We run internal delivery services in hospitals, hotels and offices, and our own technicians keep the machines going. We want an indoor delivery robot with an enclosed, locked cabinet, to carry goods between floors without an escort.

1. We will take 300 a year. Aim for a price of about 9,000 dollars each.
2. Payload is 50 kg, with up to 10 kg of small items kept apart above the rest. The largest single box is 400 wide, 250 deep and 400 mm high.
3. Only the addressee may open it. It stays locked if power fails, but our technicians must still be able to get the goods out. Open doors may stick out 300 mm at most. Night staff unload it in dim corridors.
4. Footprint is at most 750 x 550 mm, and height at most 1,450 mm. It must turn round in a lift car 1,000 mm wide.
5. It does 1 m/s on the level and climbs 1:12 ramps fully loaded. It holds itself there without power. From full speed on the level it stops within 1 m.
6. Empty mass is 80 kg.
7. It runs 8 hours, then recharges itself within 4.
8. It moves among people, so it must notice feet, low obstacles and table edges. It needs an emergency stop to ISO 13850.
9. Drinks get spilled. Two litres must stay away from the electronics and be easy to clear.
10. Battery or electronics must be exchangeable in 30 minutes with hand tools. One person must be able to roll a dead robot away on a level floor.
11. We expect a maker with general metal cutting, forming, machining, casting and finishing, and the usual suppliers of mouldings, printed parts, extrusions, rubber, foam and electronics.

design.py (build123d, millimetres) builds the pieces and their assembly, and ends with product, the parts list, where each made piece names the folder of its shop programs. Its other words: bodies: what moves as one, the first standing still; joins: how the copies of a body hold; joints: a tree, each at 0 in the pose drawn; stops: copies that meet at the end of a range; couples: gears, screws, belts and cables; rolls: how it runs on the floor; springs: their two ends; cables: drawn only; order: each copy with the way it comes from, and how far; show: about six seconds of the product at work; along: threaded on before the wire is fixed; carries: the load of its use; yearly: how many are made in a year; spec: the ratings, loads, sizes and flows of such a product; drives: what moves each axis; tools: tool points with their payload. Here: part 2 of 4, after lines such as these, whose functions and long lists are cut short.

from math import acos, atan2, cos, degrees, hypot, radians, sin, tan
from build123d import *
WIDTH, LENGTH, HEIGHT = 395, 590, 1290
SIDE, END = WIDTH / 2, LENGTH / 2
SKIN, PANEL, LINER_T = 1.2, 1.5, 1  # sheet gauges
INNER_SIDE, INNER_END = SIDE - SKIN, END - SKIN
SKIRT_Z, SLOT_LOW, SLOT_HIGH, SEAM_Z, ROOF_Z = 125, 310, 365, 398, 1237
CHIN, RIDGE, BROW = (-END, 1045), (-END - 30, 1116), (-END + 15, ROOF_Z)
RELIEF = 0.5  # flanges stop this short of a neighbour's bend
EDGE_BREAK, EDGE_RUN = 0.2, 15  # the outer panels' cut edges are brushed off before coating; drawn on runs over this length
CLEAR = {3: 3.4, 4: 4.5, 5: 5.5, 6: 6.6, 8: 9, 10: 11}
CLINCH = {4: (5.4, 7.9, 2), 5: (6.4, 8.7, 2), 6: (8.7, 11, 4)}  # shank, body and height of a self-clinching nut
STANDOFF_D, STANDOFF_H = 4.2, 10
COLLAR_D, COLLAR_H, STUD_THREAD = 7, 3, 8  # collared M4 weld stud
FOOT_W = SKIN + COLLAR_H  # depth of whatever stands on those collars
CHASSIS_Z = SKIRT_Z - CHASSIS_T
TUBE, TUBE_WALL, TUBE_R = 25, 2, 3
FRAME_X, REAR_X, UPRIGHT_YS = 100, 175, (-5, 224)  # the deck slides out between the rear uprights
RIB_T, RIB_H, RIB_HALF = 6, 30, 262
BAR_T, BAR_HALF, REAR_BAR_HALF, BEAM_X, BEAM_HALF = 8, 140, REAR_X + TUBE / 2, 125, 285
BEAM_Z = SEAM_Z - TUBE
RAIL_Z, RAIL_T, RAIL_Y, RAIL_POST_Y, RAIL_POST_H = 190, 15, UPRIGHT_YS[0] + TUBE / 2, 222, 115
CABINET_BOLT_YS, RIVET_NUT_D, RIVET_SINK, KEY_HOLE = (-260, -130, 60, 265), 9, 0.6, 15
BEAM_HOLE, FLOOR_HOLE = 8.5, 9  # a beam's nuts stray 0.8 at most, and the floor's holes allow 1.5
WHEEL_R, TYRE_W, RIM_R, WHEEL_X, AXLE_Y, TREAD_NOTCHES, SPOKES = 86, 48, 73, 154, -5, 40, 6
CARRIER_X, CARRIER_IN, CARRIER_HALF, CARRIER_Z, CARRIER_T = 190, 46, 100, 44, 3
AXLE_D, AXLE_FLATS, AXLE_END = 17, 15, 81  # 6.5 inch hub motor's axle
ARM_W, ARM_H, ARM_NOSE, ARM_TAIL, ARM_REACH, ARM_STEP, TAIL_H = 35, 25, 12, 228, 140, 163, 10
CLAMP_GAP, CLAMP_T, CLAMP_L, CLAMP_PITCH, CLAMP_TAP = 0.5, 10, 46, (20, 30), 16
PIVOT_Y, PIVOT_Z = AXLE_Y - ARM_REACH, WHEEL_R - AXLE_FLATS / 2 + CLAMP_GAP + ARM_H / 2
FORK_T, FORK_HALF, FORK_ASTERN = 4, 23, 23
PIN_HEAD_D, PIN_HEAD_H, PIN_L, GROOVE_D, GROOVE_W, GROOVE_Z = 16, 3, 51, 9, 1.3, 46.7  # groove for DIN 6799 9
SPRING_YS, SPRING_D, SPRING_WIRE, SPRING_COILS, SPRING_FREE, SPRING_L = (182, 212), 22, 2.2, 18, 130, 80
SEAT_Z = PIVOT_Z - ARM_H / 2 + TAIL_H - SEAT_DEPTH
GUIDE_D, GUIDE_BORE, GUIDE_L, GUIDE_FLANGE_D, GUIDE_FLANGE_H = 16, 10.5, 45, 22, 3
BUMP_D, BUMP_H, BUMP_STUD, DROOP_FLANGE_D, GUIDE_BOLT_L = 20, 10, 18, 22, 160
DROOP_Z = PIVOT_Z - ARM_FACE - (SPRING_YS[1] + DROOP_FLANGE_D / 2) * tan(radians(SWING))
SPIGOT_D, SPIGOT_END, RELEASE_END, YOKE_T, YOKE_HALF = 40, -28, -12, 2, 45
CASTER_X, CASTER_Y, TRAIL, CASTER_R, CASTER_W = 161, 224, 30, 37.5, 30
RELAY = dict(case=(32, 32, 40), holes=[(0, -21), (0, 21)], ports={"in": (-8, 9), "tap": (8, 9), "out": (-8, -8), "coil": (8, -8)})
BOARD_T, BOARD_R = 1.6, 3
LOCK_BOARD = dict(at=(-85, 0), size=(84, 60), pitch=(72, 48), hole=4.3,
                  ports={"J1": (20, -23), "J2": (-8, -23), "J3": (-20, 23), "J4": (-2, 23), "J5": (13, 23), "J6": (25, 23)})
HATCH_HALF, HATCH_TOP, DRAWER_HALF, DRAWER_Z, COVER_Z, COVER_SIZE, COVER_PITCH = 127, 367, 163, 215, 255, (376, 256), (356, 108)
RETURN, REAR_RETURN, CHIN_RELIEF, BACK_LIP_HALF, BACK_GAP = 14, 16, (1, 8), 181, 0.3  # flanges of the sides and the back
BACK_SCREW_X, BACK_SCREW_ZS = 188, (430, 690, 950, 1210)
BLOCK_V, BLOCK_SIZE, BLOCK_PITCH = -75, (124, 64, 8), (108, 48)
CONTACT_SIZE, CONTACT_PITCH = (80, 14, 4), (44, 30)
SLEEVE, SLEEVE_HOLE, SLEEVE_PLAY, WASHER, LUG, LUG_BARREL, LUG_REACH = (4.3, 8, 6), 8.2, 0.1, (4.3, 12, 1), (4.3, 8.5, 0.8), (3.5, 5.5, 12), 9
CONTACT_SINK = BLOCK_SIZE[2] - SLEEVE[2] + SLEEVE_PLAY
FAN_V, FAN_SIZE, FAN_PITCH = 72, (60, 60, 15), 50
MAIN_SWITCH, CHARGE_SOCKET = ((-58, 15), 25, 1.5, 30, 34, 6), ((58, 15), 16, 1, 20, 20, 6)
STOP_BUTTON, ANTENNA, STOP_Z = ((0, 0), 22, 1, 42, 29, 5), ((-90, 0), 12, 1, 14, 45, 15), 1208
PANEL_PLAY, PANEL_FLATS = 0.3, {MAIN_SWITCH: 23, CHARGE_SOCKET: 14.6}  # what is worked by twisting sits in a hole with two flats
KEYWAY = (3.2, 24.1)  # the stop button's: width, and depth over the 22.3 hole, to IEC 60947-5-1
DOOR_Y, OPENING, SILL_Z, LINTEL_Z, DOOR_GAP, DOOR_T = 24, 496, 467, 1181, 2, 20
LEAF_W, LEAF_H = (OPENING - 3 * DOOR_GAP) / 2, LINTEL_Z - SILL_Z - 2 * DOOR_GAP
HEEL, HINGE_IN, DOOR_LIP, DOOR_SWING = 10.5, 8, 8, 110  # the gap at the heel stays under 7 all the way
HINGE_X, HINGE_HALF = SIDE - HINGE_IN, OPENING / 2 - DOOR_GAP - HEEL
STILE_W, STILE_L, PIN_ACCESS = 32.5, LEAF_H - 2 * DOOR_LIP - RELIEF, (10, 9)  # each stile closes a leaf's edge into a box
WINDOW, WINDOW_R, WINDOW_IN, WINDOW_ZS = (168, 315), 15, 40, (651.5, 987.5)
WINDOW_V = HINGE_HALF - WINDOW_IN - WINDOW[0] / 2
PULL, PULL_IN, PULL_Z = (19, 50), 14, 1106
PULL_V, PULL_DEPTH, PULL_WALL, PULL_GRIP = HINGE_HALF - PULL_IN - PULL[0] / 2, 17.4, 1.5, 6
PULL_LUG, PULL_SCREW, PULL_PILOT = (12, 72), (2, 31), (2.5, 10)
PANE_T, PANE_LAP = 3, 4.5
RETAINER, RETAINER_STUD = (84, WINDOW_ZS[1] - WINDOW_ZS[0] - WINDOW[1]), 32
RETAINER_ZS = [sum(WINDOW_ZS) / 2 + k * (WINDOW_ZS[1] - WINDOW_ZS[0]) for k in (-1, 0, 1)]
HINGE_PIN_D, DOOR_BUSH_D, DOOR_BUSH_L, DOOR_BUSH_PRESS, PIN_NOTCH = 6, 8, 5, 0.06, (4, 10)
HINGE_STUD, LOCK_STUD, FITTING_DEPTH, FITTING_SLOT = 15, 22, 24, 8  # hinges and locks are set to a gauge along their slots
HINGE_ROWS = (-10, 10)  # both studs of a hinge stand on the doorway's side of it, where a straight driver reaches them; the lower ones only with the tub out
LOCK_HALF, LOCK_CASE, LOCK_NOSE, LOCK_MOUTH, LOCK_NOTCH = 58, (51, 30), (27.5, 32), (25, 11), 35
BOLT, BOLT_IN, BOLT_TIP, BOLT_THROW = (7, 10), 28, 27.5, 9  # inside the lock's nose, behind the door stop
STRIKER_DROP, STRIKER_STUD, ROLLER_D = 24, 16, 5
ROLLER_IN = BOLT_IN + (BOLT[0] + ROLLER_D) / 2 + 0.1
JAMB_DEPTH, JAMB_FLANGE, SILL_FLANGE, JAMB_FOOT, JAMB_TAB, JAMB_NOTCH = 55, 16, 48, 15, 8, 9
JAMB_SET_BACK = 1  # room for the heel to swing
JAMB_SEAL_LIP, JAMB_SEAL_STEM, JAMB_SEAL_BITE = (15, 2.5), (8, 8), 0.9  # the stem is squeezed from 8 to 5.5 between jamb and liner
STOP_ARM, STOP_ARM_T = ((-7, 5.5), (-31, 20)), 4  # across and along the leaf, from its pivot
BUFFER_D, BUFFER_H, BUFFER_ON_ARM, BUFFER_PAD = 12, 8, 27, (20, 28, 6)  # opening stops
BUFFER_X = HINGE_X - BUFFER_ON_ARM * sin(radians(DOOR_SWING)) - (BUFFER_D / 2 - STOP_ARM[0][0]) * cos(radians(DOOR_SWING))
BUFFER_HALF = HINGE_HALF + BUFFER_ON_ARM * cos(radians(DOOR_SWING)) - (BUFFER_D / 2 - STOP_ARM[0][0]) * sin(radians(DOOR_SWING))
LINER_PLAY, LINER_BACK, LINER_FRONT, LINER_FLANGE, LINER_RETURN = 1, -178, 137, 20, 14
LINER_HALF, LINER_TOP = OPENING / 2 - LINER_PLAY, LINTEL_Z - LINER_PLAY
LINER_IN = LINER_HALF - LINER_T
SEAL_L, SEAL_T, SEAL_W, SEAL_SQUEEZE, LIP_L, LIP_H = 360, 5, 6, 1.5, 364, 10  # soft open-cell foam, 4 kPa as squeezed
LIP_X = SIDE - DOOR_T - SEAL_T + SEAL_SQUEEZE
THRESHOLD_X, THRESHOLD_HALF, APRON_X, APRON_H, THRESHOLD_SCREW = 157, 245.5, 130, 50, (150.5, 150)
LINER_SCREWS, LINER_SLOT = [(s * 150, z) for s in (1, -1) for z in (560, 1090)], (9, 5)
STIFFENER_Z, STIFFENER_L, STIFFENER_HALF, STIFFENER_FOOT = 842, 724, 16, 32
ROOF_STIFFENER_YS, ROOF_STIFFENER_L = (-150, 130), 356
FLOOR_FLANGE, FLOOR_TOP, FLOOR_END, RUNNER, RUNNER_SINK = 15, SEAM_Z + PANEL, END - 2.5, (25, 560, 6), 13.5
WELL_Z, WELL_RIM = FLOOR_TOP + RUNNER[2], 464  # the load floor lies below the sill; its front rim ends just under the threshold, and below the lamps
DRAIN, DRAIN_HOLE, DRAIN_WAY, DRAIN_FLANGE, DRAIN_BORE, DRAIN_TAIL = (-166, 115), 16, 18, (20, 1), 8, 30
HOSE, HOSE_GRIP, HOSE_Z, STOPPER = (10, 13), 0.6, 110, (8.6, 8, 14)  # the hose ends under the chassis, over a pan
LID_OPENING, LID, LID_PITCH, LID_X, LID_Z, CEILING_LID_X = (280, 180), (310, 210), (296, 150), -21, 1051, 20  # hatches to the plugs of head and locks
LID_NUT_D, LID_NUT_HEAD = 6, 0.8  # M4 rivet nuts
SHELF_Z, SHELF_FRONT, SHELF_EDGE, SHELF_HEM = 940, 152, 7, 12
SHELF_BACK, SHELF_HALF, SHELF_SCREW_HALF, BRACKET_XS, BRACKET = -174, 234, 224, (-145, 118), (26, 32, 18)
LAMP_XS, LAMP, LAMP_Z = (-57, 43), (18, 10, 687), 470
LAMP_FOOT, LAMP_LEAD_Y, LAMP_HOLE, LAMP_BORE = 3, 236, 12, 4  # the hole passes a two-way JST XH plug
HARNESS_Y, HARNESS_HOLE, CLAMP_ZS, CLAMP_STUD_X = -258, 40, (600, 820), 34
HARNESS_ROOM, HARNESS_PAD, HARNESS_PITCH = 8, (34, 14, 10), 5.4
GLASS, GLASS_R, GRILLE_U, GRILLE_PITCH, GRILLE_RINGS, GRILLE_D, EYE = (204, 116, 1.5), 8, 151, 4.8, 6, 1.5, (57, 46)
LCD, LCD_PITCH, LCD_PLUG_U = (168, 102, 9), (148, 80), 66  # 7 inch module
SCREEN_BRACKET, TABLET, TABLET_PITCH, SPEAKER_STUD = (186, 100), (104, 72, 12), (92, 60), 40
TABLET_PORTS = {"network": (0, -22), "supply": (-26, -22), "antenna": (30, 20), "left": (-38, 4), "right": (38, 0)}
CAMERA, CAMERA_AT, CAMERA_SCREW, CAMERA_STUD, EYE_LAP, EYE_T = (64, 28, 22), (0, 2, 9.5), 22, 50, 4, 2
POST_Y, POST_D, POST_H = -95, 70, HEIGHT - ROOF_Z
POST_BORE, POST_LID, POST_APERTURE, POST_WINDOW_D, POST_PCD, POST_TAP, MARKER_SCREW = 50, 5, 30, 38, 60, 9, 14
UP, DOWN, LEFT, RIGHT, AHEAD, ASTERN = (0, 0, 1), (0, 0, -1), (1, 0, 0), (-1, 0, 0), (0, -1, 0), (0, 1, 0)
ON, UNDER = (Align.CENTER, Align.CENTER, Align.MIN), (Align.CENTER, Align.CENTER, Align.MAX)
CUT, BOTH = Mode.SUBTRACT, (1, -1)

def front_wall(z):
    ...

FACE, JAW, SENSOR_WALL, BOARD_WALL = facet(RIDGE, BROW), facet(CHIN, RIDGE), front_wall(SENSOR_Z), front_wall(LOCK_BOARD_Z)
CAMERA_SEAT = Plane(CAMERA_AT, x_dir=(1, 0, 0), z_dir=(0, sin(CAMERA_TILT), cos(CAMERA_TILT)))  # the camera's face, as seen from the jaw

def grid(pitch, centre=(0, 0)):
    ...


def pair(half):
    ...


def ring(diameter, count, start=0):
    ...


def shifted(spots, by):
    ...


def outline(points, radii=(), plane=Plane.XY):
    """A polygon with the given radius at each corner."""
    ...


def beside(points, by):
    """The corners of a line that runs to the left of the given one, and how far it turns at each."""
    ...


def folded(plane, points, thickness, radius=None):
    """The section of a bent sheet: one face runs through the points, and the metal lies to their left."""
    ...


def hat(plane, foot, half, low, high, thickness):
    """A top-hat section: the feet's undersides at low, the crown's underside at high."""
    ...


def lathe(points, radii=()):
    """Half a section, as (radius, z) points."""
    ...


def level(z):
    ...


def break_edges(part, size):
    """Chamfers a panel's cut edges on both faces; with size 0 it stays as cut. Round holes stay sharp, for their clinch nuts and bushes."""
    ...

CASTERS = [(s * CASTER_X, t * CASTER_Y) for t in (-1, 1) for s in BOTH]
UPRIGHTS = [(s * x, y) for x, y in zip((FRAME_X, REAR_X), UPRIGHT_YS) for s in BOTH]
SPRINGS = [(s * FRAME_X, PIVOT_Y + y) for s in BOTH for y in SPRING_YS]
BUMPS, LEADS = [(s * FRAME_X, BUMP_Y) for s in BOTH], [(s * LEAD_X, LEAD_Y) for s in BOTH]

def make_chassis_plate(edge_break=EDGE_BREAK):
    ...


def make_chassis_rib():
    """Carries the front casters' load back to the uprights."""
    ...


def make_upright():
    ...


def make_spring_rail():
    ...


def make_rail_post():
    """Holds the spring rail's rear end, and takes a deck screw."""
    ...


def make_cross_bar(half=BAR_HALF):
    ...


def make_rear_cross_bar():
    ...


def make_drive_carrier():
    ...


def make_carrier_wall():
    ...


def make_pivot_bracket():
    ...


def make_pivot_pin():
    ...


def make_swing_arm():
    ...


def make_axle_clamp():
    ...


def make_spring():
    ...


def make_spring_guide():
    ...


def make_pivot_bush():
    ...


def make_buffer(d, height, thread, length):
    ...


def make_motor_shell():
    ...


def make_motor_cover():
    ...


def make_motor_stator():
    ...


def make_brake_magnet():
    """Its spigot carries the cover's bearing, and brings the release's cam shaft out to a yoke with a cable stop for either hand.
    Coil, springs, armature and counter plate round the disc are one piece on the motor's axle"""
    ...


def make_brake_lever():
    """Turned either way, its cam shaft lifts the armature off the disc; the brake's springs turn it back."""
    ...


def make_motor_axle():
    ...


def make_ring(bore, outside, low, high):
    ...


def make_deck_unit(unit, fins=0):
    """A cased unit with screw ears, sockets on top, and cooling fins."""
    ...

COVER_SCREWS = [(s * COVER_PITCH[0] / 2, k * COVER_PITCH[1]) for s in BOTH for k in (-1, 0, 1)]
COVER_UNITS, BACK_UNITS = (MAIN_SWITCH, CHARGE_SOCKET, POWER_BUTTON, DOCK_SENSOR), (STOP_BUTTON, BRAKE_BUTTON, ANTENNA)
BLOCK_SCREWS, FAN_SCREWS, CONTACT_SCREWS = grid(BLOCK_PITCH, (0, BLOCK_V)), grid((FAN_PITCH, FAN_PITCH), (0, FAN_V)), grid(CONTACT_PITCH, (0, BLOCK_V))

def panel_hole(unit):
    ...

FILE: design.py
def make_service_cover(edge_break=EDGE_BREAK):
    with BuildPart() as part:
        with BuildSketch():
            RectangleRounded(*COVER_SIZE, 6)
            for spots, d in ((COVER_SCREWS + FAN_SCREWS, CLEAR[4]), (BLOCK_SCREWS, CLINCH[4][0])):
                with Locations(*spots):
                    Circle(d / 2, mode=CUT)
            with Locations((0, BLOCK_V)):
                RectangleRounded(CONTACT_PITCH[0] + 34, CONTACT_PITCH[1] + 22, 6, mode=CUT)
            for k, length in enumerate((32, 46, 52, 52, 46, 32)):
                with Locations((0, FAN_V + 8 * k - 20)):
                    SlotOverall(length, 5, mode=CUT)  # fan outlet
        extrude(amount=SKIN)
        for unit in COVER_UNITS:
            extrude(panel_hole(unit), SKIN, mode=CUT)
        break_edges(part, edge_break)
    return part.part


def make_contact_block():
    with BuildPart() as part:
        with BuildSketch():
            RectangleRounded(*BLOCK_SIZE[:2], 6)
        extrude(amount=-BLOCK_SIZE[2])
        with BuildSketch():
            with GridLocations(0, CONTACT_PITCH[1], 1, 2):
                SlotOverall(CONTACT_SIZE[0] + 0.4, CONTACT_SIZE[1] + 0.4)
        extrude(amount=-CONTACT_SINK, mode=CUT)
        for pitch, d in ((BLOCK_PITCH, CLEAR[4]), (CONTACT_PITCH, SLEEVE_HOLE)):
            with Locations(*grid(pitch)):
                Hole(d / 2)
    return part.part


def make_charging_contact():
    with BuildPart() as part:
        with BuildSketch():
            SlotOverall(*CONTACT_SIZE[:2])
        extrude(amount=-CONTACT_SIZE[2])
        with GridLocations(CONTACT_PITCH[0], 0, 2, 1):
            CounterSinkHole(CLEAR[4] / 2, 9 / 2, counter_sink_angle=90)  # ISO 10642 M4
    return part.part


def make_cable_lug():
    bore, ring_d, thick = LUG
    with BuildPart() as part:
        with BuildSketch():
            Circle(ring_d / 2)
            Rectangle(LUG_REACH, LUG_BARREL[1], align=(Align.MAX, Align.CENTER))
            Circle(bore / 2, mode=CUT)
        extrude(amount=thick)
        with Locations((-LUG_REACH, 0)):
            Cylinder(LUG_BARREL[1] / 2, LUG_BARREL[2], align=ON)
        with Locations((-LUG_REACH, 0, LUG_BARREL[2])):
            Hole(LUG_BARREL[0] / 2, LUG_BARREL[2] / 2)
    return part.part


def make_fan():
    with BuildPart() as part:
        with BuildSketch():
            RectangleRounded(*FAN_SIZE[:2], 4)
            Circle(28.5, mode=CUT)
            Circle(13)
            with PolarLocations(20, 7):
                Rectangle(20, 4)
            with Locations(*grid((FAN_PITCH, FAN_PITCH))):
                Circle(CLEAR[4] / 2, mode=CUT)
        extrude(amount=FAN_SIZE[2])
    return part.part


def make_panel_unit(unit):
    _, thread, _, depth, bezel, rise = unit
    with BuildPart() as part:
        revolve(lathe([(0, -rise), (bezel / 2, -rise), (bezel / 2, 0), (thread / 2, 0), (thread / 2, depth), (0, depth)], (0, rise / 3)))
        if unit in PANEL_FLATS:
            with Locations(*pair(PANEL_FLATS[unit] / 2 + 1)):
                Box(2, thread, depth, align=ON, mode=CUT)
        if unit is STOP_BUTTON:
            Box(KEYWAY[0] - 0.2, KEYWAY[1] - thread / 2 - PANEL_PLAY, SKIN - 0.1, align=(Align.CENTER, Align.MIN, Align.MIN))  # key
            revolve(lathe([(0, -26), (20, -26), (20, -14), (10, -14), (10, -rise), (0, -rise)], (0, 8)))  # mushroom head
        if unit is MAIN_SWITCH:
            with Locations((0, 0, -rise)):
                Box(7, 30, 12, align=UNDER)  # grip
    return part.part


def make_panel_nut(unit):
    with BuildPart() as part:
        with BuildSketch():
            RegularPolygon(unit[1] / 2 + 2.5, 6, major_radius=False)
            Circle(unit[1] / 2, mode=CUT)
        extrude(amount=4)
    return part.part


# ======== Cabinet
def make_blind_side(edge_break=EDGE_BREAK):
    """Drawn as (y, z). Its return flanges lie under the front strip, the roof and the back."""
    corners, turns = beside([(END, SEAM_Z), (END, ROOF_Z), BROW, RIDGE, CHIN, (-END, SEAM_Z)], 3 * SKIN)
    short = [0 if turn == 0 else RELIEF if turn > 0 else CHIN_RELIEF[0] for turn in turns]
    with BuildPart() as part:
        extrude(outline(corners), SKIN)
        for k, width in enumerate((REAR_RETURN, RETURN, RETURN, RETURN, RETURN)):
            start, end = Vector(corners[k]), Vector(corners[k + 1])
            way, length = (end - start).normalized(), (end - start).length
            edge = Plane(end, x_dir=(way.Y, -way.X, 0), z_dir=-way)
            extrude(folded(edge.offset(short[k + 1]), [(-SKIN, 0), (2 * SKIN, 0), (2 * SKIN, width)], SKIN), length - short[k] - short[k + 1], dir=-way)
            for along, turn in ((0, turns[k + 1]), (length, turns[k])):
                if turn < 0:  # at the chin the two flanges would overlap in the flat
                    with Locations(edge * Location((2 * SKIN, 2 * SKIN, along))):
                        Box(SKIN, width, 2 * CHIN_RELIEF[1], align=(Align.MAX, Align.MIN, Align.CENTER), mode=CUT)
        with Locations(*[Plane((END, z, SIDE - BACK_SCREW_X), z_dir=LEFT) for z in BACK_SCREW_ZS]):
            Hole(CLINCH[4][0] / 2, 3 * SKIN)
        break_edges(part, edge_break)
    return part.part


def make_door_side(edge_break=EDGE_BREAK):
    with BuildPart() as part:
        add(make_blind_side(edge_break=0))
        mirror(about=Plane.XY, mode=Mode.REPLACE)
        with BuildSketch():
            with Locations((DOOR_Y, (SILL_Z + LINTEL_Z) / 2)):
                Rectangle(OPENING, LINTEL_Z - SILL_Z)
        extrude(amount=-SKIN, mode=CUT)
        break_edges(part, edge_break)
    return part.part


POST_SCREWS = shifted(ring(POST_PCD, 3, 90), (0, POST_Y))
MARKER_SCREWS = [(s * MARKER_SCREW, POST_Y) for s in BOTH]
LOCK_YS = [DOOR_Y - s * LOCK_HALF for s in BOTH]


def make_cabinet_front(edge_break=EDGE_BREAK):
    """Front wall, the two facets of the head and the roof, folded from one strip."""
    with BuildPart() as part:
        extrude(folded(Plane.YZ, [(END, ROOF_Z), BROW, RIDGE, CHIN, (-END, SEAM_Z)], SKIN), SIDE, both=True)
        with BuildSketch(FACE):
            RectangleRounded(LCD[0] + 1, LCD[1] + 1, 1)
            with Locations(*[(s * GRILLE_U, 0) for s in BOTH]):
                with Locations(*[spot for k in range(GRILLE_RINGS + 1) for spot in ring(2 * k * GRILLE_PITCH, max(6 * k, 1))]):
                    Circle(GRILLE_D / 2)
        extrude(amount=SKIN, mode=CUT)
        with BuildSketch(JAW):
            RectangleRounded(*EYE, 2)
        extrude(amount=SKIN, mode=CUT)
        with BuildSketch(level(ROOF_Z)):
            with Locations(*POST_SCREWS, *MARKER_SCREWS):
                Circle(CLEAR[3] / 2)
            with Locations((0, POST_Y)):
                Circle(14 / 2)
        extrude(amount=-SKIN, mode=CUT)
        break_edges(part, edge_break)
    return part.part


BACK_SCREWS = [(s * BACK_SCREW_X, z - STOP_Z) for s in BOTH for z in BACK_SCREW_ZS]


def make_cabinet_back(edge_break=EDGE_BREAK):
    """Comes off for work on head, harness, locks and liner; its lip lies under the roof."""
    top = ROOF_Z - SKIN - BACK_GAP - STOP_Z
    with BuildPart() as part:
        with BuildSketch():
            with Locations((0, top)):
                Rectangle(WIDTH, top + STOP_Z - SEAM_Z, align=(Align.CENTER, Align.MAX))
                Rectangle(2 * (BACK_LIP_HALF + SKIN), 6 * SKIN, mode=CUT)
            with Locations(*BACK_SCREWS):
                Circle(CLEAR[5] / 2, mode=CUT)
        extrude(amount=SKIN)
        for unit in BACK_UNITS:
            extrude(panel_hole(unit), SKIN, mode=CUT)
        extrude(folded(Plane.YZ, [(top - 4 * SKIN, 0), (top, 0), (top, RETURN)], SKIN), BACK_LIP_HALF, both=True)
        break_edges(part, edge_break)
    return part.part


CABINET_BOLTS = [(s * BEAM_X, y) for s in BOTH for y in CABINET_BOLT_YS]


def make_cabinet_floor():
    """Closed over the deck; its rear flange is turned down, so that the tub slides in over it."""
    x, h, back = INNER_SIDE, FLOOR_FLANGE, 2 * PANEL + RELIEF
    with BuildPart() as part:
        extrude(folded(Plane.XZ.offset(INNER_END - back), [(-x, h), (-x, 0), (x, 0), (x, h)], PANEL), INNER_END + FLOOR_END - 2 * back, dir=ASTERN)
        extrude(folded(Plane.YZ, [(-INNER_END, h), (-INNER_END, 0), (FLOOR_END - PANEL, 0), (FLOOR_END - PANEL, PANEL - h)], PANEL), BACK_LIP_HALF, both=True)
        for spots, d in ((CABINET_BOLTS, FLOOR_HOLE), ([(0, HARNESS_Y)], HARNESS_HOLE), ([DRAIN], DRAIN_WAY)):
            with Locations(*spots):
                Hole(d / 2)
    return part.part


def make_floor_runner():
    """Clamps the cabinet's floor to a beam, and carries the tub."""
    with BuildPart() as part:
        Box(*RUNNER, align=UNDER)
        with Locations(*[(0, y) for y in CABINET_BOLT_YS]):
            CounterSinkHole(CLEAR[6] / 2, RUNNER_SINK / 2, counter_sink_angle=90)  # ISO 10642 M6
    return part.part


def stiffener_section():
    return hat(Plane.XZ, STIFFENER_FOOT, STIFFENER_HALF, 0, INNER_SIDE + LINER_BACK - SKIN, SKIN)


def make_roof_stiffener():
    with BuildPart() as part:
        extrude(stiffener_section(), ROOF_STIFFENER_L / 2, both=True)
    return part.part


def make_wall_stiffener():
    with BuildPart() as part:
        extrude(stiffener_section(), STIFFENER_L / 2, both=True)
        with Locations(*{(0, z - STIFFENER_Z) for y, z in LINER_SCREWS}):
            Hole(CLINCH[4][0] / 2)
    return part.part


def jamb_section(flange):
    """The door frame's angle: x out of the opening from the side wall's inner face, z into the opening."""
    return folded(Plane.XZ, [(0, -flange), (0, 0), (SKIN - JAMB_DEPTH, 0)], SKIN)


def make_door_jamb():
    """Its feet set the height of the opening, and their tabs stand in slots of sill and lintel. The stop arms swing through its notched ends."""
    half = (LINTEL_Z - SILL_Z) / 2
    with BuildPart() as part:
        extrude(jamb_section(JAMB_FLANGE), half - JAMB_NOTCH, both=True)
        with Locations((JAMB_FOOT_X, 0, 0)):
            Box(JAMB_FOOT, 2 * half, SKIN, align=UNDER)
            Box(JAMB_TAB, 2 * (half + SKIN), SKIN, align=UNDER)
    return part.part


JAMB_FOOT_X = SKIN - JAMB_DEPTH + JAMB_FOOT / 2
HINGE_STUDS = [(s * (HINGE_HALF - HINGE_STUD), FITTING_DEPTH + row) for s in BOTH for row in HINGE_ROWS]  # along the doorway, and away from it
LOCK_STUDS = [(s * LOCK_HALF + t * LOCK_STUD, FITTING_DEPTH) for s in BOTH for t in BOTH]
THRESHOLD_SCREWS = [(THRESHOLD_SCREW[0], s * THRESHOLD_SCREW[1]) for s in BOTH]


def make_door_sill(locks=False):
    with BuildPart() as part:
        extrude(jamb_section(SILL_FLANGE), OPENING / 2 + JAMB_FLANGE, both=True)
        with Locations(*[(HINGE_X - INNER_SIDE - PIN_NOTCH[0], s * HINGE_HALF) for s in BOTH]):
            Box(2 * HINGE_IN, PIN_NOTCH[1], 3 * SKIN, align=(Align.MIN, Align.CENTER, Align.MAX), mode=CUT)  # the hinge pins' notches run through the bend
        with BuildSketch():
            with Locations(*[(BUFFER_X - INNER_SIDE, s * BUFFER_HALF) for s in BOTH]):
                Circle(CLEAR[6] / 2)
            with Locations(*[(JAMB_FOOT_X, s * (OPENING / 2 + JAMB_SET_BACK + SKIN / 2)) for s in BOTH]):
                Rectangle(JAMB_TAB + 0.3, SKIN + 0.3)
            if locks:
                with Locations(*[(SKIN - JAMB_DEPTH, s * LOCK_HALF) for s in BOTH]):
                    RectangleRounded(2 * (LOCK_NOSE[0] + 3), LOCK_NOTCH, 1)
            else:
                with Locations(*shifted(THRESHOLD_SCREWS, (-INNER_SIDE, 0))):
                    Circle(CLINCH[4][0] / 2)
        extrude(amount=-SKIN, mode=CUT)
        with Locations(Plane.YZ):
            with Locations(*[(y, -depth) for y, depth in HINGE_STUDS + LOCK_STUDS * locks]):
                Hole(4 / 2, 2 * SKIN)
    return part.part


def make_door_lintel():
    return make_door_sill(locks=True)


def make_door_stop():
    """Closes the slit over the leaves and carries their upper seal; z points down."""
    with BuildPart() as part:
        extrude(folded(Plane.XZ, [(THRESHOLD_X, 0), (LIP_X, 0), (LIP_X, LIP_H)], SKIN), LIP_L / 2, both=True)
        with Locations(*[(LIP_X, s * LOCK_HALF) for s in BOTH]):
            Box(LIP_X - THRESHOLD_X, LOCK_NOTCH, 3 * SKIN, align=(Align.MAX, Align.CENTER, Align.MIN), mode=CUT)
    return part.part


def make_threshold():
    """Carries the lower seal. Its apron sheds spills into the load floor, inside the front rim."""
    with BuildPart() as part:
        extrude(folded(Plane.XZ, [(APRON_X + SKIN, -APRON_H), (APRON_X + SKIN, 0), (THRESHOLD_X, 0)], SKIN), THRESHOLD_HALF, both=True)
        extrude(folded(Plane.XZ, [(THRESHOLD_X, 0), (LIP_X, 0), (LIP_X, LIP_H)], SKIN), LIP_L / 2, both=True)
        with Locations(*THRESHOLD_SCREWS):
            Hole(CLEAR[4] / 2)
    return part.part


def make_jamb_seal():
    """Closes the slit between jamb and liner; origin on the jamb's inner edge, x outward, z into the opening."""
    (lip, thick), (stem, depth) = JAMB_SEAL_LIP, JAMB_SEAL_STEM
    far = LINER_FRONT - JAMB_SEAL_BITE - (SIDE - JAMB_DEPTH)
    near = far + stem
    with BuildPart() as part:
        extrude(outline([(far, thick), (far + lip, thick), (far + lip, 0), (near, 0), (near, -depth), (far, -depth)], (1, 1, 0, 0, 3, 3), Plane.XZ), (LINTEL_Z - SILL_Z) / 2, both=True)
    return part.part


def make_stop_pad():
    """Spreads the opening stop's load into the sill or lintel."""
    with BuildPart() as part:
        Box(*BUFFER_PAD, align=UNDER)
        Hole(6 / 2)  # M6
    return part.part


def make_harness_pad():
    with BuildPart() as part:
        Box(*HARNESS_PAD, align=UNDER)
    return part.part


def make_harness_clamp():
    with BuildPart() as part:
        extrude(hat(Plane.XZ, CLAMP_STUD_X + 8, 20, FOOT_W, FOOT_W + HARNESS_ROOM, SKIN), 8, both=True)
        with Locations(*[(s * CLAMP_STUD_X, 0) for s in BOTH]):
            Hole(CLEAR[4] / 2)
    return part.part


def make_grommet(hole, bore, sheet, slit=False):
    r, lip = hole / 2, hole / 2 + 1.5
    with BuildPart() as part:
        revolve(lathe([(bore / 2, -1.5), (lip, -1.5), (lip, 0), (r, 0), (r, sheet), (lip, sheet), (lip, sheet + 1.5), (bore / 2, sheet + 1.5)]))
        if slit:
            Box(hole, 0.3, 4 * sheet + 4, align=(Align.MIN, Align.CENTER, Align.CENTER), mode=CUT)
    return part.part


# ======== Head; z runs into the robot from the facet's outer face
def make_touchscreen():
    with BuildPart() as part:
        with BuildSketch():
            RectangleRounded(*GLASS[:2], GLASS_R)
        extrude(amount=-GLASS[2])
        Box(*LCD, align=ON)
        with Locations(*[(u, v, LCD[2]) for u, v in grid(LCD_PITCH)]):
            Cylinder(3 / 2, 6.5, align=UNDER, mode=CUT)
    return part.part


def make_screen_bracket():
    half, back = SCREEN_BRACKET[0] / 2, LCD[2] + SKIN
    with BuildPart() as part:
        extrude(folded(Plane.XZ, [(half, SKIN), (half, back), (-half, back), (-half, SKIN)], SKIN), SCREEN_BRACKET[1] / 2, both=True)
        for spots, d in ((grid(LCD_PITCH), CLEAR[3]), (grid(TABLET_PITCH), STANDOFF_D)):
            with Locations(*spots):
                Hole(d / 2)
        with BuildSketch():
            with Locations((LCD_PLUG_U, 0)):
                RectangleRounded(14, 36, 3)
        extrude(amount=back, mode=CUT)
    return part.part


def make_head_computer():
    with BuildPart() as part:
        with BuildSketch():
            RectangleRounded(*TABLET[:2], BOARD_R)
            with Locations(*grid(TABLET_PITCH)):
                Circle(3.2 / 2, mode=CUT)
        extrude(amount=BOARD_T)
        with Locations((0, 6, 0)):
            Box(40, 32, TABLET[2] - 2, align=ON)  # processor's heat sink
        with Locations(*TABLET_PORTS.values()):
            Box(12, 10, TABLET[2], align=ON)
    return part.part


def make_speaker():
    with BuildPart() as part:
        revolve(lathe([(30, SKIN), (32, SKIN), (32, FOOT_W + 1.5), (15, 17), (15, 26), (0, 26), (0, 12), (10, 12)]))
        with BuildSketch(level(FOOT_W)):
            with Locations(*[(0, s * (SPEAKER_STUD - 2)) for s in BOTH]):
                RectangleRounded(12, 16, 3)
            with Locations(*[(0, s * SPEAKER_STUD) for s in BOTH]):
                Circle(CLEAR[4] / 2, mode=CUT)
        extrude(amount=1.5)
    return part.part


def make_camera_window():
    with BuildPart() as part:
        with BuildSketch():
            RectangleRounded(EYE[0] + 3 * EYE_LAP, EYE[1] + 2 * EYE_LAP, 3)
        extrude(amount=EYE_T)
    return part.part


def make_depth_camera():
    with BuildPart() as part:
        with BuildSketch():
            RectangleRounded(*CAMERA[:2], 5)
        extrude(amount=CAMERA[2])
        with GridLocations(17, 0, 3, 1):
            Cylinder(5, 1, align=ON, mode=CUT)  # projector and two lenses
        with Locations(*[(s * CAMERA_SCREW, 0, CAMERA[2]) for s in BOTH]):
            Cylinder(3 / 2, 7, align=UNDER, mode=CUT)
    return part.part


def make_camera_bracket():
    """A top hat whose crown is tilted against its feet, so that the camera looks more steeply down than the jaw."""
    half, foot, width, back, leg = CAMERA[0] / 2 + 6, CAMERA_STUD + 10, CAMERA[1] / 2, CAMERA[2], 3 * SKIN
    crown = Plane(CAMERA_AT, x_dir=(1, 0, 0), z_dir=-CAMERA_SEAT.y_dir)
    knees = [CAMERA_SEAT.from_local_coords((0, s * width, back - leg)) for s in BOTH]
    with BuildPart() as part:
        extrude(folded(crown, [(-half, back - leg), (-half, back), (half, back), (half, back - leg)], SKIN), width, both=True)
        for s in BOTH:
            extrude(outline([(-width, FOOT_W + leg), (width, FOOT_W + leg), *[(p.Y, p.Z) for p in knees]], plane=Plane.YZ.offset(s * half)), SKIN, dir=(s, 0, 0))
            extrude(folded(Plane.XZ, [(s * half, FOOT_W + leg), (s * half, FOOT_W), (s * foot, FOOT_W)][::s], SKIN), width, both=True)
        with Locations(CAMERA_SEAT):
            Hole(14 / 2)
            with Locations(*pair(CAMERA_SCREW)):
                Hole(CLEAR[3] / 2)
        with BuildSketch(level(FOOT_W)):
            with Locations(*pair(CAMERA_STUD)):
                SlotOverall(10, CLEAR[4], rotation=90)
        extrude(amount=SKIN, mode=CUT)
    return part.part


def make_sensor_post():
    lid, seat = POST_H - POST_LID, POST_H - EYE_T
    with BuildPart() as part:
        revolve(lathe([(POST_BORE / 2, 0), (POST_D / 2, 0), (POST_D / 2, POST_H), (POST_WINDOW_D / 2 + 0.2, POST_H), (POST_WINDOW_D / 2 + 0.2, seat),
                       (POST_APERTURE / 2, seat), (POST_APERTURE / 2, lid), (POST_BORE / 2, lid)]))
        chamfer(part.edges().filter_by(GeomType.CIRCLE).group_by(SortBy.RADIUS)[-1], 0.5)
        with Locations(*ring(POST_PCD, 3, 90)):
            Cylinder(3 / 2, POST_TAP, align=ON, mode=CUT)  # M3
            Cylinder(2.5 / 2, POST_TAP + 2, align=ON, mode=CUT)
    return part.part


def make_post_window():
    with BuildPart() as part:
        Cylinder(POST_WINDOW_D / 2, EYE_T, align=ON)
    return part.part


def make_marker_camera():
    with BuildPart() as part:
        revolve(lathe([(0, 0), (20, 0), (20, 32), (9, 32), (9, POST_H - POST_LID), (0, POST_H - POST_LID)]))
        with Locations(*[(s * MARKER_SCREW, 0) for s in BOTH]):
            Cylinder(3 / 2, 9, align=ON, mode=CUT)
    return part.part


# ======== Compartment; y is measured from the middle of the door opening
def lid_cuts(plane):
    """The opening behind a hatch, and the holes for its rivet nuts."""
    with BuildSketch(plane) as sketch:
        RectangleRounded(*LID_OPENING, 10)
        with Locations(*grid(LID_PITCH)):
            Circle(LID_NUT_D / 2)
    return sketch.sketch


def make_liner_hatch():
    with BuildPart() as part:
        with BuildSketch():
            RectangleRounded(*LID, 8)
            with Locations(*grid(LID_PITCH)):
                Circle(CLEAR[4] / 2, mode=CUT)
        extrude(amount=LINER_T)
    return part.part

def make_liner():
    """Its walls run down to the runners, round the load floor. The jambs' seals press on its return flanges."""
    front, half, top = LINER_FRONT - LINER_T, LINER_HALF, LINER_TOP - 2 * LINER_T
    edge = LINER_IN + LINER_RETURN
    with BuildPart() as part:
        extrude(folded(level(WELL_Z), [(front, edge), (front, half), (LINER_BACK, half), (LINER_BACK, -half), (front, -half), (front, -edge)], LINER_T), top - WELL_Z)
        with BuildSketch(Plane.YZ.offset(LINER_BACK)):
            with Locations(*LINER_SCREWS):
                SlotOverall(*LINER_SLOT, rotation=90)
        extrude(amount=LINER_T, mode=CUT)
        extrude(lid_cuts(Plane((LID_X, -half, LID_Z), x_dir=LEFT, z_dir=ASTERN)), LINER_T, mode=CUT)
    return part.part


def make_liner_ceiling():
    """Flanged all round to fit the liner; z points down."""
    back, gap = LINER_BACK + LINER_T, 2 * LINER_T + RELIEF
    with BuildPart() as part:
        extrude(folded(Plane.YZ.offset(back + gap), [(-LINER_IN, LINER_FLANGE), (-LINER_IN, 0), (LINER_IN, 0), (LINER_IN, LINER_FLANGE)], LINER_T), LINER_FRONT - back - 2 * gap, dir=LEFT)
        extrude(folded(Plane.XZ, [(back, LINER_FLANGE), (back, 0), (LINER_FRONT, 0), (LINER_FRONT, LIP_H)], LINER_T), LINER_IN - gap, both=True)
        with Locations(*[(x, -LAMP_LEAD_Y) for x in LAMP_XS]):
            Hole(LAMP_HOLE / 2)
        extrude(lid_cuts(Plane((CEILING_LID_X, 0, 0), x_dir=ASTERN, z_dir=UP)), LINER_T, mode=CUT)
    return part.part


def make_load_floor():
    """Fits between the liner's walls, and is welded to them in one tight seam: a tray with no lap and no open corner, which holds two litres on a 1:12 ramp too, as long as no box stands in it."""
    back, front = LINER_BACK + LINER_T, LINER_FRONT - 2 * LINER_T
    with BuildPart() as part:
        extrude(folded(Plane.XZ, [(back, 0), (front, 0), (front, WELL_RIM - WELL_Z)], PANEL), LINER_IN, both=True)
        fillet(part.edges().filter_by(Axis.Z).group_by(Axis.X)[0], LINER_T)
        with Locations((DRAIN[0], DRAIN[1] - DOOR_Y)):
            Hole(DRAIN_HOLE / 2)
    return part.part


def make_drain_spout():
    """Pushed into the load floor from above, with its hose on."""
    (flange, high), neck, tail = DRAIN_FLANGE, DRAIN_HOLE / 2 + 0.2, (HOSE[0] + HOSE_GRIP) / 2
    with BuildPart() as part:
        revolve(lathe([(DRAIN_BORE / 2, high), (flange / 2 - high, high), (flange / 2, 0), (neck, 0), (neck, -PANEL), (neck + 0.6, -PANEL), (HOSE[1] / 2, -DRAIN_TAIL / 3),
                       (tail, -DRAIN_TAIL / 3), (tail, -DRAIN_TAIL), (DRAIN_BORE / 2, -DRAIN_TAIL)]))
    return part.part


def make_drain_stopper():
    stem, length, cap = STOPPER
    with BuildPart() as part:
        revolve(lathe([(0, -length), (stem / 2 - 1, -length), (stem / 2, 2 - length), (stem / 2, 0), (cap / 2, 0), (cap / 2, 2), (0, 2)]))
        Box(3, cap - 4, length, align=ON)  # tab
    return part.part


SHELF_SCREWS = [(x, s * SHELF_SCREW_HALF) for s in BOTH for x in BRACKET_XS]


def make_shelf():
    r = SHELF_EDGE / 2
    with BuildPart() as part:
        extrude(folded(Plane.XZ, [(SHELF_FRONT - r, 0), (SHELF_BACK, 0), (SHELF_BACK, -LINER_FLANGE)], PANEL), SHELF_HALF, both=True)
        with BuildSketch(Plane.XZ):  # an open hem stiffens and rounds the front edge
            with Locations((SHELF_FRONT - r, -r)):
                Circle(r)
                Circle(r - PANEL, mode=CUT)
                Rectangle(r, SHELF_EDGE, align=(Align.MAX, Align.CENTER), mode=CUT)
            with Locations((SHELF_FRONT - r, -SHELF_EDGE)):
                Rectangle(SHELF_HEM - r, PANEL, align=(Align.MAX, Align.MIN))
        extrude(amount=SHELF_HALF, both=True)
        with Locations(*SHELF_SCREWS):
            Hole(CLEAR[4] / 2)
    return part.part


def make_shelf_bracket():
    with BuildPart() as part:
        extrude(folded(Plane.YZ, [(0, -BRACKET[2]), (0, 0), (-BRACKET[1], 0)], PANEL), BRACKET[0] / 2, both=True)
        with Locations((0, SHELF_SCREW_HALF - LINER_IN)):
            Hole(CLINCH[4][0] / 2)
    return part.part


def make_lamp():
    half, depth, length = LAMP[0] / 2, LAMP[1], LAMP[2]
    with BuildPart() as part:
        extrude(outline([(-half, -LAMP_FOOT), (-half, -depth), (half, -depth), (half, -LAMP_FOOT)], (0, 5, 5, 0)), length)
        with Locations(*[(0, -LAMP_FOOT / 2, length * k / 6) for k in (1, 3, 5)]):
            Box(LAMP[0], LAMP_FOOT, 40)  # self-adhesive clips
    return part.part


def make_door_seal():
    with BuildPart() as part:
        Box(SEAL_L, SEAL_W, SEAL_T, align=ON)
    return part.part


# ======== Doors; origin on the pivot at the leaf's lower edge, x outward, y toward the meeting edge
DOOR_Z = SILL_Z + DOOR_GAP  # each leaf stands on its lower bush's flange, and is free above


def pull_outline(plane, grow=0, grip=0):
    """A recess that is round on the window's side."""
    x, y = PULL[0] / 2 + grow, PULL[1] / 2 + grow
    return outline([(-x, -y), (x + grip, -y), (x + grip, y), (-x, y)], (9 + grow, 1.5 + grow, 1.5 + grow, 9 + grow), plane)


def make_front_door(edge_break=EDGE_BREAK):
    face, back, edge = HINGE_IN, HINGE_IN - DOOR_T, LEAF_W - HEEL
    gap, arm = 2 * SKIN + RELIEF, SKIN + STOP_ARM_T + 0.2
    with BuildPart() as part:
        extrude(folded(Plane.XZ.offset(HEEL - gap), [(back, DOOR_LIP), (back, 0), (face, 0), (face, LEAF_H), (back, LEAF_H), (back, LEAF_H - DOOR_LIP)], SKIN), LEAF_W - 2 * gap, dir=ASTERN)
        extrude(folded(level(gap), [(face, 0), (face, edge), (back, edge)], SKIN), LEAF_H - 2 * gap)
        extrude(folded(level(arm), [(back, -HEEL), (face, -HEEL), (face, 0)], SKIN), LEAF_H - 2 * arm)  # the stop arms pass the ends of the heel
        with BuildSketch(Plane.YZ.offset(face)):
            with Locations(*[(WINDOW_V, z - DOOR_Z) for z in WINDOW_ZS]):
                RectangleRounded(*WINDOW, WINDOW_R)
        extrude(amount=-SKIN, mode=CUT)
        extrude(pull_outline(Plane((face, PULL_V, PULL_Z - DOOR_Z), x_dir=ASTERN, z_dir=LEFT)), -SKIN, mode=CUT)
        Hole(DOOR_BUSH_D / 2)  # H7, reamed with the stop arms
        break_edges(part, edge_break)
    return part.part


def make_rear_door(edge_break=EDGE_BREAK):
    with BuildPart() as part:
        add(make_front_door(edge_break))
        mirror(about=Plane.XZ, mode=Mode.REPLACE)
    return part.part


def make_stop_arm():
    """Doubles the leaf's flange at the pivot, and reaches behind the jamb to meet the opening stop."""
    with BuildPart() as part:
        extrude(outline([(STOP_ARM[0][i], STOP_ARM[1][j]) for i, j in ((0, 0), (1, 0), (1, 1), (0, 1))], (2, 2, 2, 2)), STOP_ARM_T / 2, both=True)
        Hole(DOOR_BUSH_D / 2)
    return part.part


# What is fixed inside a leaf: x from the pivot toward the meeting edge, z inward from the outer face
def make_hinge_stile():
    web = STILE_W - HEEL
    with BuildPart() as part:
        extrude(folded(Plane.XZ, [(web, SKIN), (web, DOOR_T), (SKIN - HEEL, DOOR_T)], SKIN), STILE_L / 2, both=True)
        with Locations(*[(0, s * (STILE_L / 2 - PIN_ACCESS[1])) for s in BOTH]):
            Hole(PIN_ACCESS[0] / 2)  # a blade pushes the hinge pin back through here
    return part.part


def make_front_stile(up=-1):
    """The box at the meeting edge; the pull slides in through the notch in its web."""
    edge, pull = LEAF_W - HEEL, up * (PULL_Z - DOOR_Z - LEAF_H / 2)
    with BuildPart() as part:
        extrude(folded(Plane.XZ, [(edge - SKIN, DOOR_T), (edge - STILE_W, DOOR_T), (edge - STILE_W, SKIN)], SKIN), STILE_L / 2, both=True)
        with Locations((edge - STILE_W, pull)):
            Box(6 * SKIN, PULL_LUG[1] + 2, DOOR_T, align=ON, mode=CUT)
        with Locations(*[(PULL_V + PULL_SCREW[0], pull + s * PULL_SCREW[1]) for s in BOTH]):
            Hole(CLEAR[3] / 2)
    return part.part


def make_rear_stile():
    return make_front_stile(up=1)


def make_pane():
    with BuildPart() as part:
        with BuildSketch():
            RectangleRounded(WINDOW[0] + 2 * PANE_LAP, WINDOW[1] + 2 * PANE_LAP, WINDOW_R + PANE_LAP)
        extrude(amount=PANE_T)
    return part.part


def make_pane_retainer():
    with BuildPart() as part:
        with BuildSketch():
            RectangleRounded(*RETAINER, 3)
            with GridLocations(2 * RETAINER_STUD, 0, 2, 1):
                Circle(CLEAR[4] / 2, mode=CUT)
        extrude(amount=SKIN)
    return part.part


def make_door_pull():
    with BuildPart() as part:
        extrude(pull_outline(Plane.XY, PULL_WALL, PULL_GRIP), PULL_DEPTH)
        with BuildSketch():
            with Locations((PULL_SCREW[0], 0)):
                RectangleRounded(*PULL_LUG, 4)
        extrude(amount=PULL_DEPTH)
        extrude(pull_outline(Plane.XY, 0, PULL_GRIP), PULL_DEPTH - PULL_WALL, mode=CUT)
        with Locations(*[(PULL_SCREW[0], s * PULL_SCREW[1], PULL_DEPTH) for s in BOTH]):
            Cylinder(PULL_PILOT[0] / 2, PULL_PILOT[1], align=UNDER, mode=CUT)
    return part.part


def make_door_bush(flange=DOOR_GAP):
    with BuildPart() as part:
        Cylinder((DOOR_BUSH_D + DOOR_BUSH_PRESS) / 2, DOOR_BUSH_L, align=UNDER)
        chamfer(part.edges().group_by(Axis.Z)[0].filter_by(GeomType.CIRCLE), 0.3)
        if flange:
            Cylinder(15 / 2, flange, align=ON)
        Hole(HINGE_PIN_D / 2 + 0.05)
    return part.part


def make_door_striker():
    """Bought with the lock: two arms on a slotted plate carry a roller, which runs in behind the bolt."""
    roller = HINGE_IN + ROLLER_IN
    with BuildPart() as part:
        with BuildSketch(level(FOOT_W)):
            RectangleRounded(2 * STRIKER_STUD + 12, 14, 2)
            with GridLocations(2 * STRIKER_STUD, 0, 2, 1):
                SlotOverall(7, CLEAR[4], rotation=90, mode=CUT)
        extrude(amount=2)
        for s in BOTH:
            extrude(outline([(-3, FOOT_W), (3, FOOT_W), (3, roller + 3), (-3, roller + 3)], (0, 0, 2, 2), Plane.YZ.offset(8 * s)), 1, both=True)
        with Locations(Plane.YZ * Location((0, roller))):
            Cylinder(ROLLER_D / 2, 2 * 8)
    return part.part


# Hinges and locks, bought: origin on the face of sill or lintel, z toward the door, x outward
FITTING_X = HINGE_IN - 2 * SKIN


def make_fitting_case(stud, depth, width, rows=(0,)):
    """A case on a base plate, with rows of slots on both sides."""
    with BuildPart() as part:
        with BuildSketch(Plane.YZ.offset(FITTING_X)):
            with Locations((0, -FITTING_DEPTH)):
                RectangleRounded(2 * stud + 15, max(24, 2 * rows[-1] + 12), 3)
                with Locations(*[(s * stud, row) for s in BOTH for row in rows]):
                    SlotOverall(FITTING_SLOT, CLEAR[4], mode=CUT)
        extrude(amount=-2)
        with Locations((FITTING_X - depth / 2, 0, -FITTING_DEPTH)):
            Box(depth, width, 40)
    return part.part


def make_hinge_case():
    with BuildPart() as part:
        add(make_fitting_case(HINGE_STUD, 14, 12, HINGE_ROWS))
        Cylinder(HINGE_PIN_D / 2 + 0.03, 41, align=UNDER, mode=CUT)
    return part.part


def make_hinge_pin():
    with BuildPart() as part:
        revolve(lathe([(0, -30), (HINGE_PIN_D / 2, -30), (HINGE_PIN_D / 2, 8), (HINGE_PIN_D / 2 - 1, 9), (0, 9)]))
    return part.part


LOCK_BACK, BOLT_TOP, LEVER = FITTING_X - LOCK_CASE[0], -10, (10, 4, 6)
LEVER_AT = (LOCK_BACK - LEVER[0] / 2, 0, -14)


def make_lock_case():
    """Its nose hangs through the lintel; the bolt crosses the mouth in it."""
    with BuildPart() as part:
        add(make_fitting_case(LOCK_STUD, *LOCK_CASE))
        with Locations((LOCK_BACK, 0, LOCK_NOSE[1])):
            Box(LOCK_NOSE[0], LOCK_CASE[1], LOCK_NOSE[1] + FITTING_DEPTH, align=(Align.MIN, Align.CENTER, Align.MAX))
        with Locations((LOCK_BACK + 2, 0, STRIKER_DROP)):
            Box(LOCK_NOSE[0], *LOCK_MOUTH, align=(Align.MIN, Align.CENTER, Align.CENTER), mode=CUT)
        with Locations((-BOLT_IN, 0, STRIKER_DROP)):
            Box(BOLT[0] + 0.2, BOLT[1] + 0.2, STRIKER_DROP - BOLT_TOP + BOLT_THROW, align=UNDER, mode=CUT)
        with Locations(LEVER_AT):
            Box(*LEVER)  # release lever
    return part.part


def make_lock_bolt():
    back, front = -BOLT_IN - BOLT[0] / 2, -BOLT_IN + BOLT[0] / 2
    with BuildPart() as part:
        extrude(outline([(back, BOLT_TOP), (front, BOLT_TOP), (front, BOLT_TIP - BOLT[0] + 0.5), (back + 0.5, BOLT_TIP), (back, BOLT_TIP)], plane=Plane.XZ), BOLT[1] / 2, both=True)
    return part.part


def make_lock_switch():
    """At the bottom of the mouth: only a striker that is home behind the bolt holds its plunger in."""
    with BuildPart() as part:
        with Locations(Plane((LOCK_BACK + 2, 0, STRIKER_DROP), x_dir=ASTERN, z_dir=LEFT)):
            Box(12, 6, 5, align=ON)
            Cylinder(1.2, -ROLLER_IN - ROLLER_D / 2 - LOCK_BACK - 2, align=ON)
    return part.part


# ======== Standard parts
HEADS = {"ISO4762": {6: (10, 6, 5), 8: (13, 8, 6)}, "ISO7380": {3: (5.7, 1.65, 2), 4: (7.6, 2.2, 2.5), 5: (9.5, 2.75, 3), 6: (10.5, 3.3, 4)}, "ISO10642": {4: (8.96, 2.48, 2.5), 6: (13.44, 3.72, 4)}}
NUTS = {"ISO4035": {10: (16, 5, 5)}, "ISO10511": {4: (7, 3.2, 5), 5: (8, 4.7, 6.2), 6: (10, 5.2, 7), 10: (16, 8.4, 11.4)}}


def make_screw(standard, d, length):
    across, high, key = HEADS[standard][d]
    r, rim = d / 2, across / 2
    head = {"ISO4762": [(r, 0), (rim, 0), (rim, 0.9 * high), (rim - 0.1 * high, high), (0, high)],
            "ISO7380": [(r, 0), (rim, 0), (rim, 0.15 * high), (0.88 * rim, 0.45 * high), (0.45 * rim, high), (0, high)],
            "ISO10642": [(r, -high), (rim, 0), (0, 0)]}[standard]
    with BuildPart() as part:
        revolve(lathe([(0, -length), (r - 0.4, -length), (r, 0.4 - length)] + head))
        with BuildSketch(level(head[-1][1])):
            RegularPolygon(key / 2, 6, major_radius=False)
        extrude(amount=-0.55 * high, mode=CUT)
    return part.part


def make_guide_bolt():
    """Its flange is the arm's droop stop."""
    with BuildPart() as part:
        with BuildSketch():
            RegularPolygon(15 / 2, 6, major_radius=False)
        extrude(amount=8.6)
        Cylinder(DROOP_FLANGE_D / 2, 2, align=ON)
        Cylinder(10 / 2, GUIDE_BOLT_L, align=UNDER)
    return part.part


def make_nut(standard, d):
    flats, body, high = NUTS[standard][d]
    with BuildPart() as part:
        with BuildSketch():
            RegularPolygon(flats / 2, 6, major_radius=False)
        extrude(amount=body)
        Cylinder(0.45 * flats, high, align=ON)
        Hole(d / 2)
    return part.part


def make_clinch_nut(d):
    shank, body, high = CLINCH[d]
    with BuildPart() as part:
        revolve(lathe([(d / 2, -0.9), (shank / 2, -0.9), (shank / 2, 0), (body / 2, 0), (body / 2, high), (d / 2, high)]))
    return part.part


def make_rivet_nut():
    """As set: a small countersunk head, and the bulge behind the tube's wall."""
    r, back = RIVET_NUT_D / 2, -TUBE_WALL
    with BuildPart() as part:
        revolve(lathe([(3, 0), (r + RIVET_SINK, 0), (r, -RIVET_SINK), (r, back), (r + 1, back), (r + 1, back - 1.2), (r, back - 1.2), (r, -14), (3, -14)]))
    return part.part


def make_hatch_nut():
    """A flat-headed M4 rivet nut as set, its head on z = 0."""
    r, back = LID_NUT_D / 2, -LINER_T
    with BuildPart() as part:
        revolve(lathe([(2, LID_NUT_HEAD), (4.5, LID_NUT_HEAD), (4.5, 0), (r, 0), (r, back), (r + 1, back), (r + 1, back - 1), (r, back - 1), (r, -9), (2, -9)]))
    return part.part


def make_stud(d, length):
    with BuildPart() as part:
        revolve(lathe([(0, 0), (d / 2, 0), (d / 2, length - 0.5), (d / 2 - 0.5, length), (0, length)]))
    return part.part


def make_weld_stud():
    with BuildPart() as part:
        Cylinder(COLLAR_D / 2, COLLAR_H, align=ON)
        Cylinder(4 / 2, COLLAR_H + STUD_THREAD, align=ON)
    return part.part


def make_e_clip():
    with BuildPart() as part:
        with BuildSketch():
            Circle(18.5 / 2)
            Circle(GROOVE_D / 2, mode=CUT)
            Rectangle(10, 7.6, align=(Align.MIN, Align.CENTER), mode=CUT)
        extrude(amount=1.1)
    return part.part


# ======== Places
def at(point, way=UP, across=None):
    return Location(Plane(point, x_dir=across, z_dir=way))


def each(spots, z, way=UP):
    return [at((x, y, z), way, LEFT) for x, y in spots]


def on(plane, spots, depth, flipped=False):
    """Places on a wall, at a depth behind its outer face."""
    return [plane.location * Location((u, v, depth), (180 * flipped, 0, 0)) for u, v in spots]


MIDDLE = [(0, 0)]
HUBS = [at((s * WHEEL_X, AXLE_Y, WHEEL_R), (s, 0, 0), UP) for s in BOTH]
PIVOTS = [(s * FRAME_X, PIVOT_Y) for s in BOTH]
SWIVELS = [Location((x, y, 0), (0, 0, 180 * (y > 0))) for x, y in CASTERS]
CASTER_AXLES = [swivel * at((0, TRAIL, CASTER_R), LEFT) for swivel in SWIVELS]
CLAMP_Z = WHEEL_R - AXLE_FLATS / 2
DOOR_PIVOTS = [(HINGE_X, DOOR_Y - s * HINGE_HALF) for s in BOTH]
HINGES = each(DOOR_PIVOTS, SILL_Z) + each(DOOR_PIVOTS, LINTEL_Z, DOWN)
LOCKS = each([(HINGE_X, y) for y in LOCK_YS], LINTEL_Z, DOWN)
BUFFERS = [(BUFFER_X, DOOR_Y - s * BUFFER_HALF) for s in BOTH]
FITTING_STUDS = [(DOOR_Y + y, SILL_Z - depth) for y, depth in HINGE_STUDS] + [(DOOR_Y + y, LINTEL_Z + depth) for y, depth in HINGE_STUDS + LOCK_STUDS]
LEAVES = [Plane((SIDE, DOOR_Y - s * HINGE_HALF, 0), x_dir=(0, s, 0), z_dir=RIGHT) for s in BOTH]  # from each pivot toward the meeting edge
RETAINER_STUDS = [(WINDOW_V + t * RETAINER_STUD, z) for z in RETAINER_ZS for t in BOTH]
STRIKER = (HINGE_HALF - LOCK_HALF, LINTEL_Z - STRIKER_DROP)
STRIKER_STUDS = shifted(pair(STRIKER_STUD), STRIKER)
PULL_SCREWS = [(PULL_V + PULL_SCREW[0], PULL_Z + t * PULL_SCREW[1]) for t in BOTH]
STILES = [(0, DOOR_Z + LEAF_H / 2)]
ARM_ZS = (DOOR_Z + SKIN + STOP_ARM_T / 2, DOOR_Z + LEAF_H - SKIN - STOP_ARM_T / 2)
SPEAKER_STUDS = grid((2 * GRILLE_U, 2 * SPEAKER_STUD))
LOCK_BOARD_STUDS = grid(LOCK_BOARD["pitch"], LOCK_BOARD["at"])
BUFFER_SEATS = each(BUFFERS, SILL_Z) + each(BUFFERS, LINTEL_Z, DOWN)
LID_WALLS = (Plane((LID_X, DOOR_Y - LINER_IN, LID_Z), x_dir=LEFT, z_dir=ASTERN), Plane((CEILING_LID_X, DOOR_Y, LINER_TOP - LINER_T), x_dir=ASTERN, z_dir=DOWN))
CLAMP_WALLS = [front_wall(z) for z in CLAMP_ZS]
COMPARTMENT = (0, DOOR_Y)
CONTACT_W, LUG_W = CONTACT_SINK - BLOCK_SIZE[2] - CONTACT_SIZE[2], SLEEVE_PLAY + WASHER[2]
LUG_SCREWS = CONTACT_SCREWS[2:]
AIM = Plane(JAW.location * CAMERA_SEAT.location)
DRAIN_TOP = WELL_Z + PANEL


def on_doors(spots, depth):
    """Places on the inside of the front leaf, then of the rear one; spots are (from the pivot, height)."""
    return [place for leaf, s in zip(LEAVES, BOTH) for place in on(leaf, [(v, -s * z) for v, z in spots], depth)]


def put(places, piece):
    return [place * piece for place in places]


if __name__ == "__main__":
    clinch4, nut4, weld_stud = make_clinch_nut(4), make_nut("ISO10511", 4), make_weld_stud()
    screw3, screw4, screw5 = make_screw("ISO7380", 3, 6), make_screw("ISO7380", 4, 8), make_screw("ISO7380", 5, 10)
    standoff, relay = make_ring(3, STANDOFF_D, 0, STANDOFF_H), make_deck_unit(RELAY)
    assembly = Compound(children=[
        Location((0, 0, CHASSIS_Z)) * make_chassis_plate(),  # Chassis plate-1
        *put(each(UPRIGHTS, SKIRT_Z), make_upright()),  # Upright
        *put(each(pair(FRAME_X + (TUBE + RIB_T) / 2), SKIRT_Z), make_chassis_rib()),  # Chassis rib
        *put(each([(s * FRAME_X, RAIL_Y) for s in BOTH], RAIL_Z), make_spring_rail()),  # Spring rail
        *put(each([(s * FRAME_X, RAIL_POST_Y) for s in BOTH], SKIRT_Z), make_rail_post()),  # Rail post
        Location((0, UPRIGHT_YS[0], BEAM_Z - BAR_T)) * make_cross_bar(),  # Cross bar-1
        Location((0, UPRIGHT_YS[1], BEAM_Z - BAR_T)) * make_rear_cross_bar(),  # Rear cross bar-1
        *put([at((s * CARRIER_X, AXLE_Y, CARRIER_Z), UP, (s, 0, 0)) for s in BOTH], make_drive_carrier()),  # Drive carrier
        *put([at((s * (CARRIER_IN + CARRIER_T / 2), AXLE_Y, (CARRIER_Z + CHASSIS_Z) / 2), LEFT, ASTERN) for s in BOTH], make_carrier_wall()),  # Carrier wall
        *put(each(PIVOTS, PIVOT_Z), make_pivot_bracket()),  # Pivot bracket
        *put([at((s * (FRAME_X + FORK_HALF), PIVOT_Y, PIVOT_Z), (-s, 0, 0)) for s in BOTH], make_pivot_pin()),  # Pivot pin
        *put([at((s * (FRAME_X + FORK_HALF - GROOVE_Z - 0.1), PIVOT_Y, PIVOT_Z), (-s, 0, 0), UP) for s in BOTH], make_e_clip()),  # Pivot clip
        *put(each(PIVOTS, PIVOT_Z), make_swing_arm()),  # Swing arm
        *put([at((x + t * ARM_W / 2, y, PIVOT_Z), (t, 0, 0)) for x, y in PIVOTS for t in BOTH], make_pivot_bush()),  # Pivot bush
        *put(each([(s * FRAME_X, AXLE_Y) for s in BOTH], CLAMP_Z), make_axle_clamp()),  # Axle clamp
        *put(each([p for s in BOTH for p in grid(CLAMP_PITCH, (s * FRAME_X, AXLE_Y))], CLAMP_Z - CLAMP_T, DOWN), make_screw("ISO4762", 6, 25)),  # Clamp screw
        *put(each(SPRINGS, SEAT_Z), make_spring()),  # Spring
        *put(each(SPRINGS, SEAT_Z + SPRING_L), make_spring_guide()),  # Spring guide
        *put(each(SPRINGS, DROOP_Z, DOWN), make_guide_bolt()),  # Guide bolt
        *put(each(SPRINGS, SEAT_Z + SPRING_L + GUIDE_FLANGE_H), make_nut("ISO10511", 10)),  # Preload nut
        *put(each(SPRINGS, RAIL_Z - 5), make_nut("ISO4035", 10)),  # Jam nut
        *put(each(SPRINGS, RAIL_Z + RAIL_T), make_nut("ISO10511", 10)),  # Rail nut
        *put(each(BUMPS, CHASSIS_Z, DOWN), make_buffer(BUMP_D, BUMP_H, 6, BUMP_STUD)),  # Bump stop
        *put(each(BUMPS, SKIRT_Z), make_nut("ISO10511", 6)),  # Bump nut
        *put(HUBS, make_motor_axle()),  # Motor axle
        *put(HUBS, make_motor_stator()),  # Motor stator
        *put(HUBS, make_ring(24, 68, 7, 10)),  # Motor encoder
        *put(HUBS, make_brake_magnet()),  # Brake magnet
        *put(HUBS, make_brake_lever()),  # Brake lever
        *put(HUBS, make_ring(80, 126, -15.8, -13.2)),  # Brake disc
        *put(HUBS, make_ring(AXLE_D, 22.8, 11, 21)),  # Motor bearing inner ring
        *put(HUBS, make_ring(22.9, 35, 11, 21)),  # Motor bearing outer ring
        *put(HUBS, make_ring(SPIGOT_D, 44.8, -21, -14)),  # Cover bearing inner ring
        *put(HUBS, make_ring(44.9, 52, -21, -14)),  # Cover bearing outer ring
        *put(HUBS, make_ring(114, 126, -10, 18)),  # Motor rotor
        *put(HUBS, make_ring(44, 60, 11, 16)),  # Encoder magnet ring
        *put(HUBS, make_motor_shell()),  # Motor shell
        *put(HUBS, make_motor_cover()),  # Motor cover
        *put(HUBS, make_ring(SPIGOT_D + 0.06, 50, -27, -22)),  # Motor seal
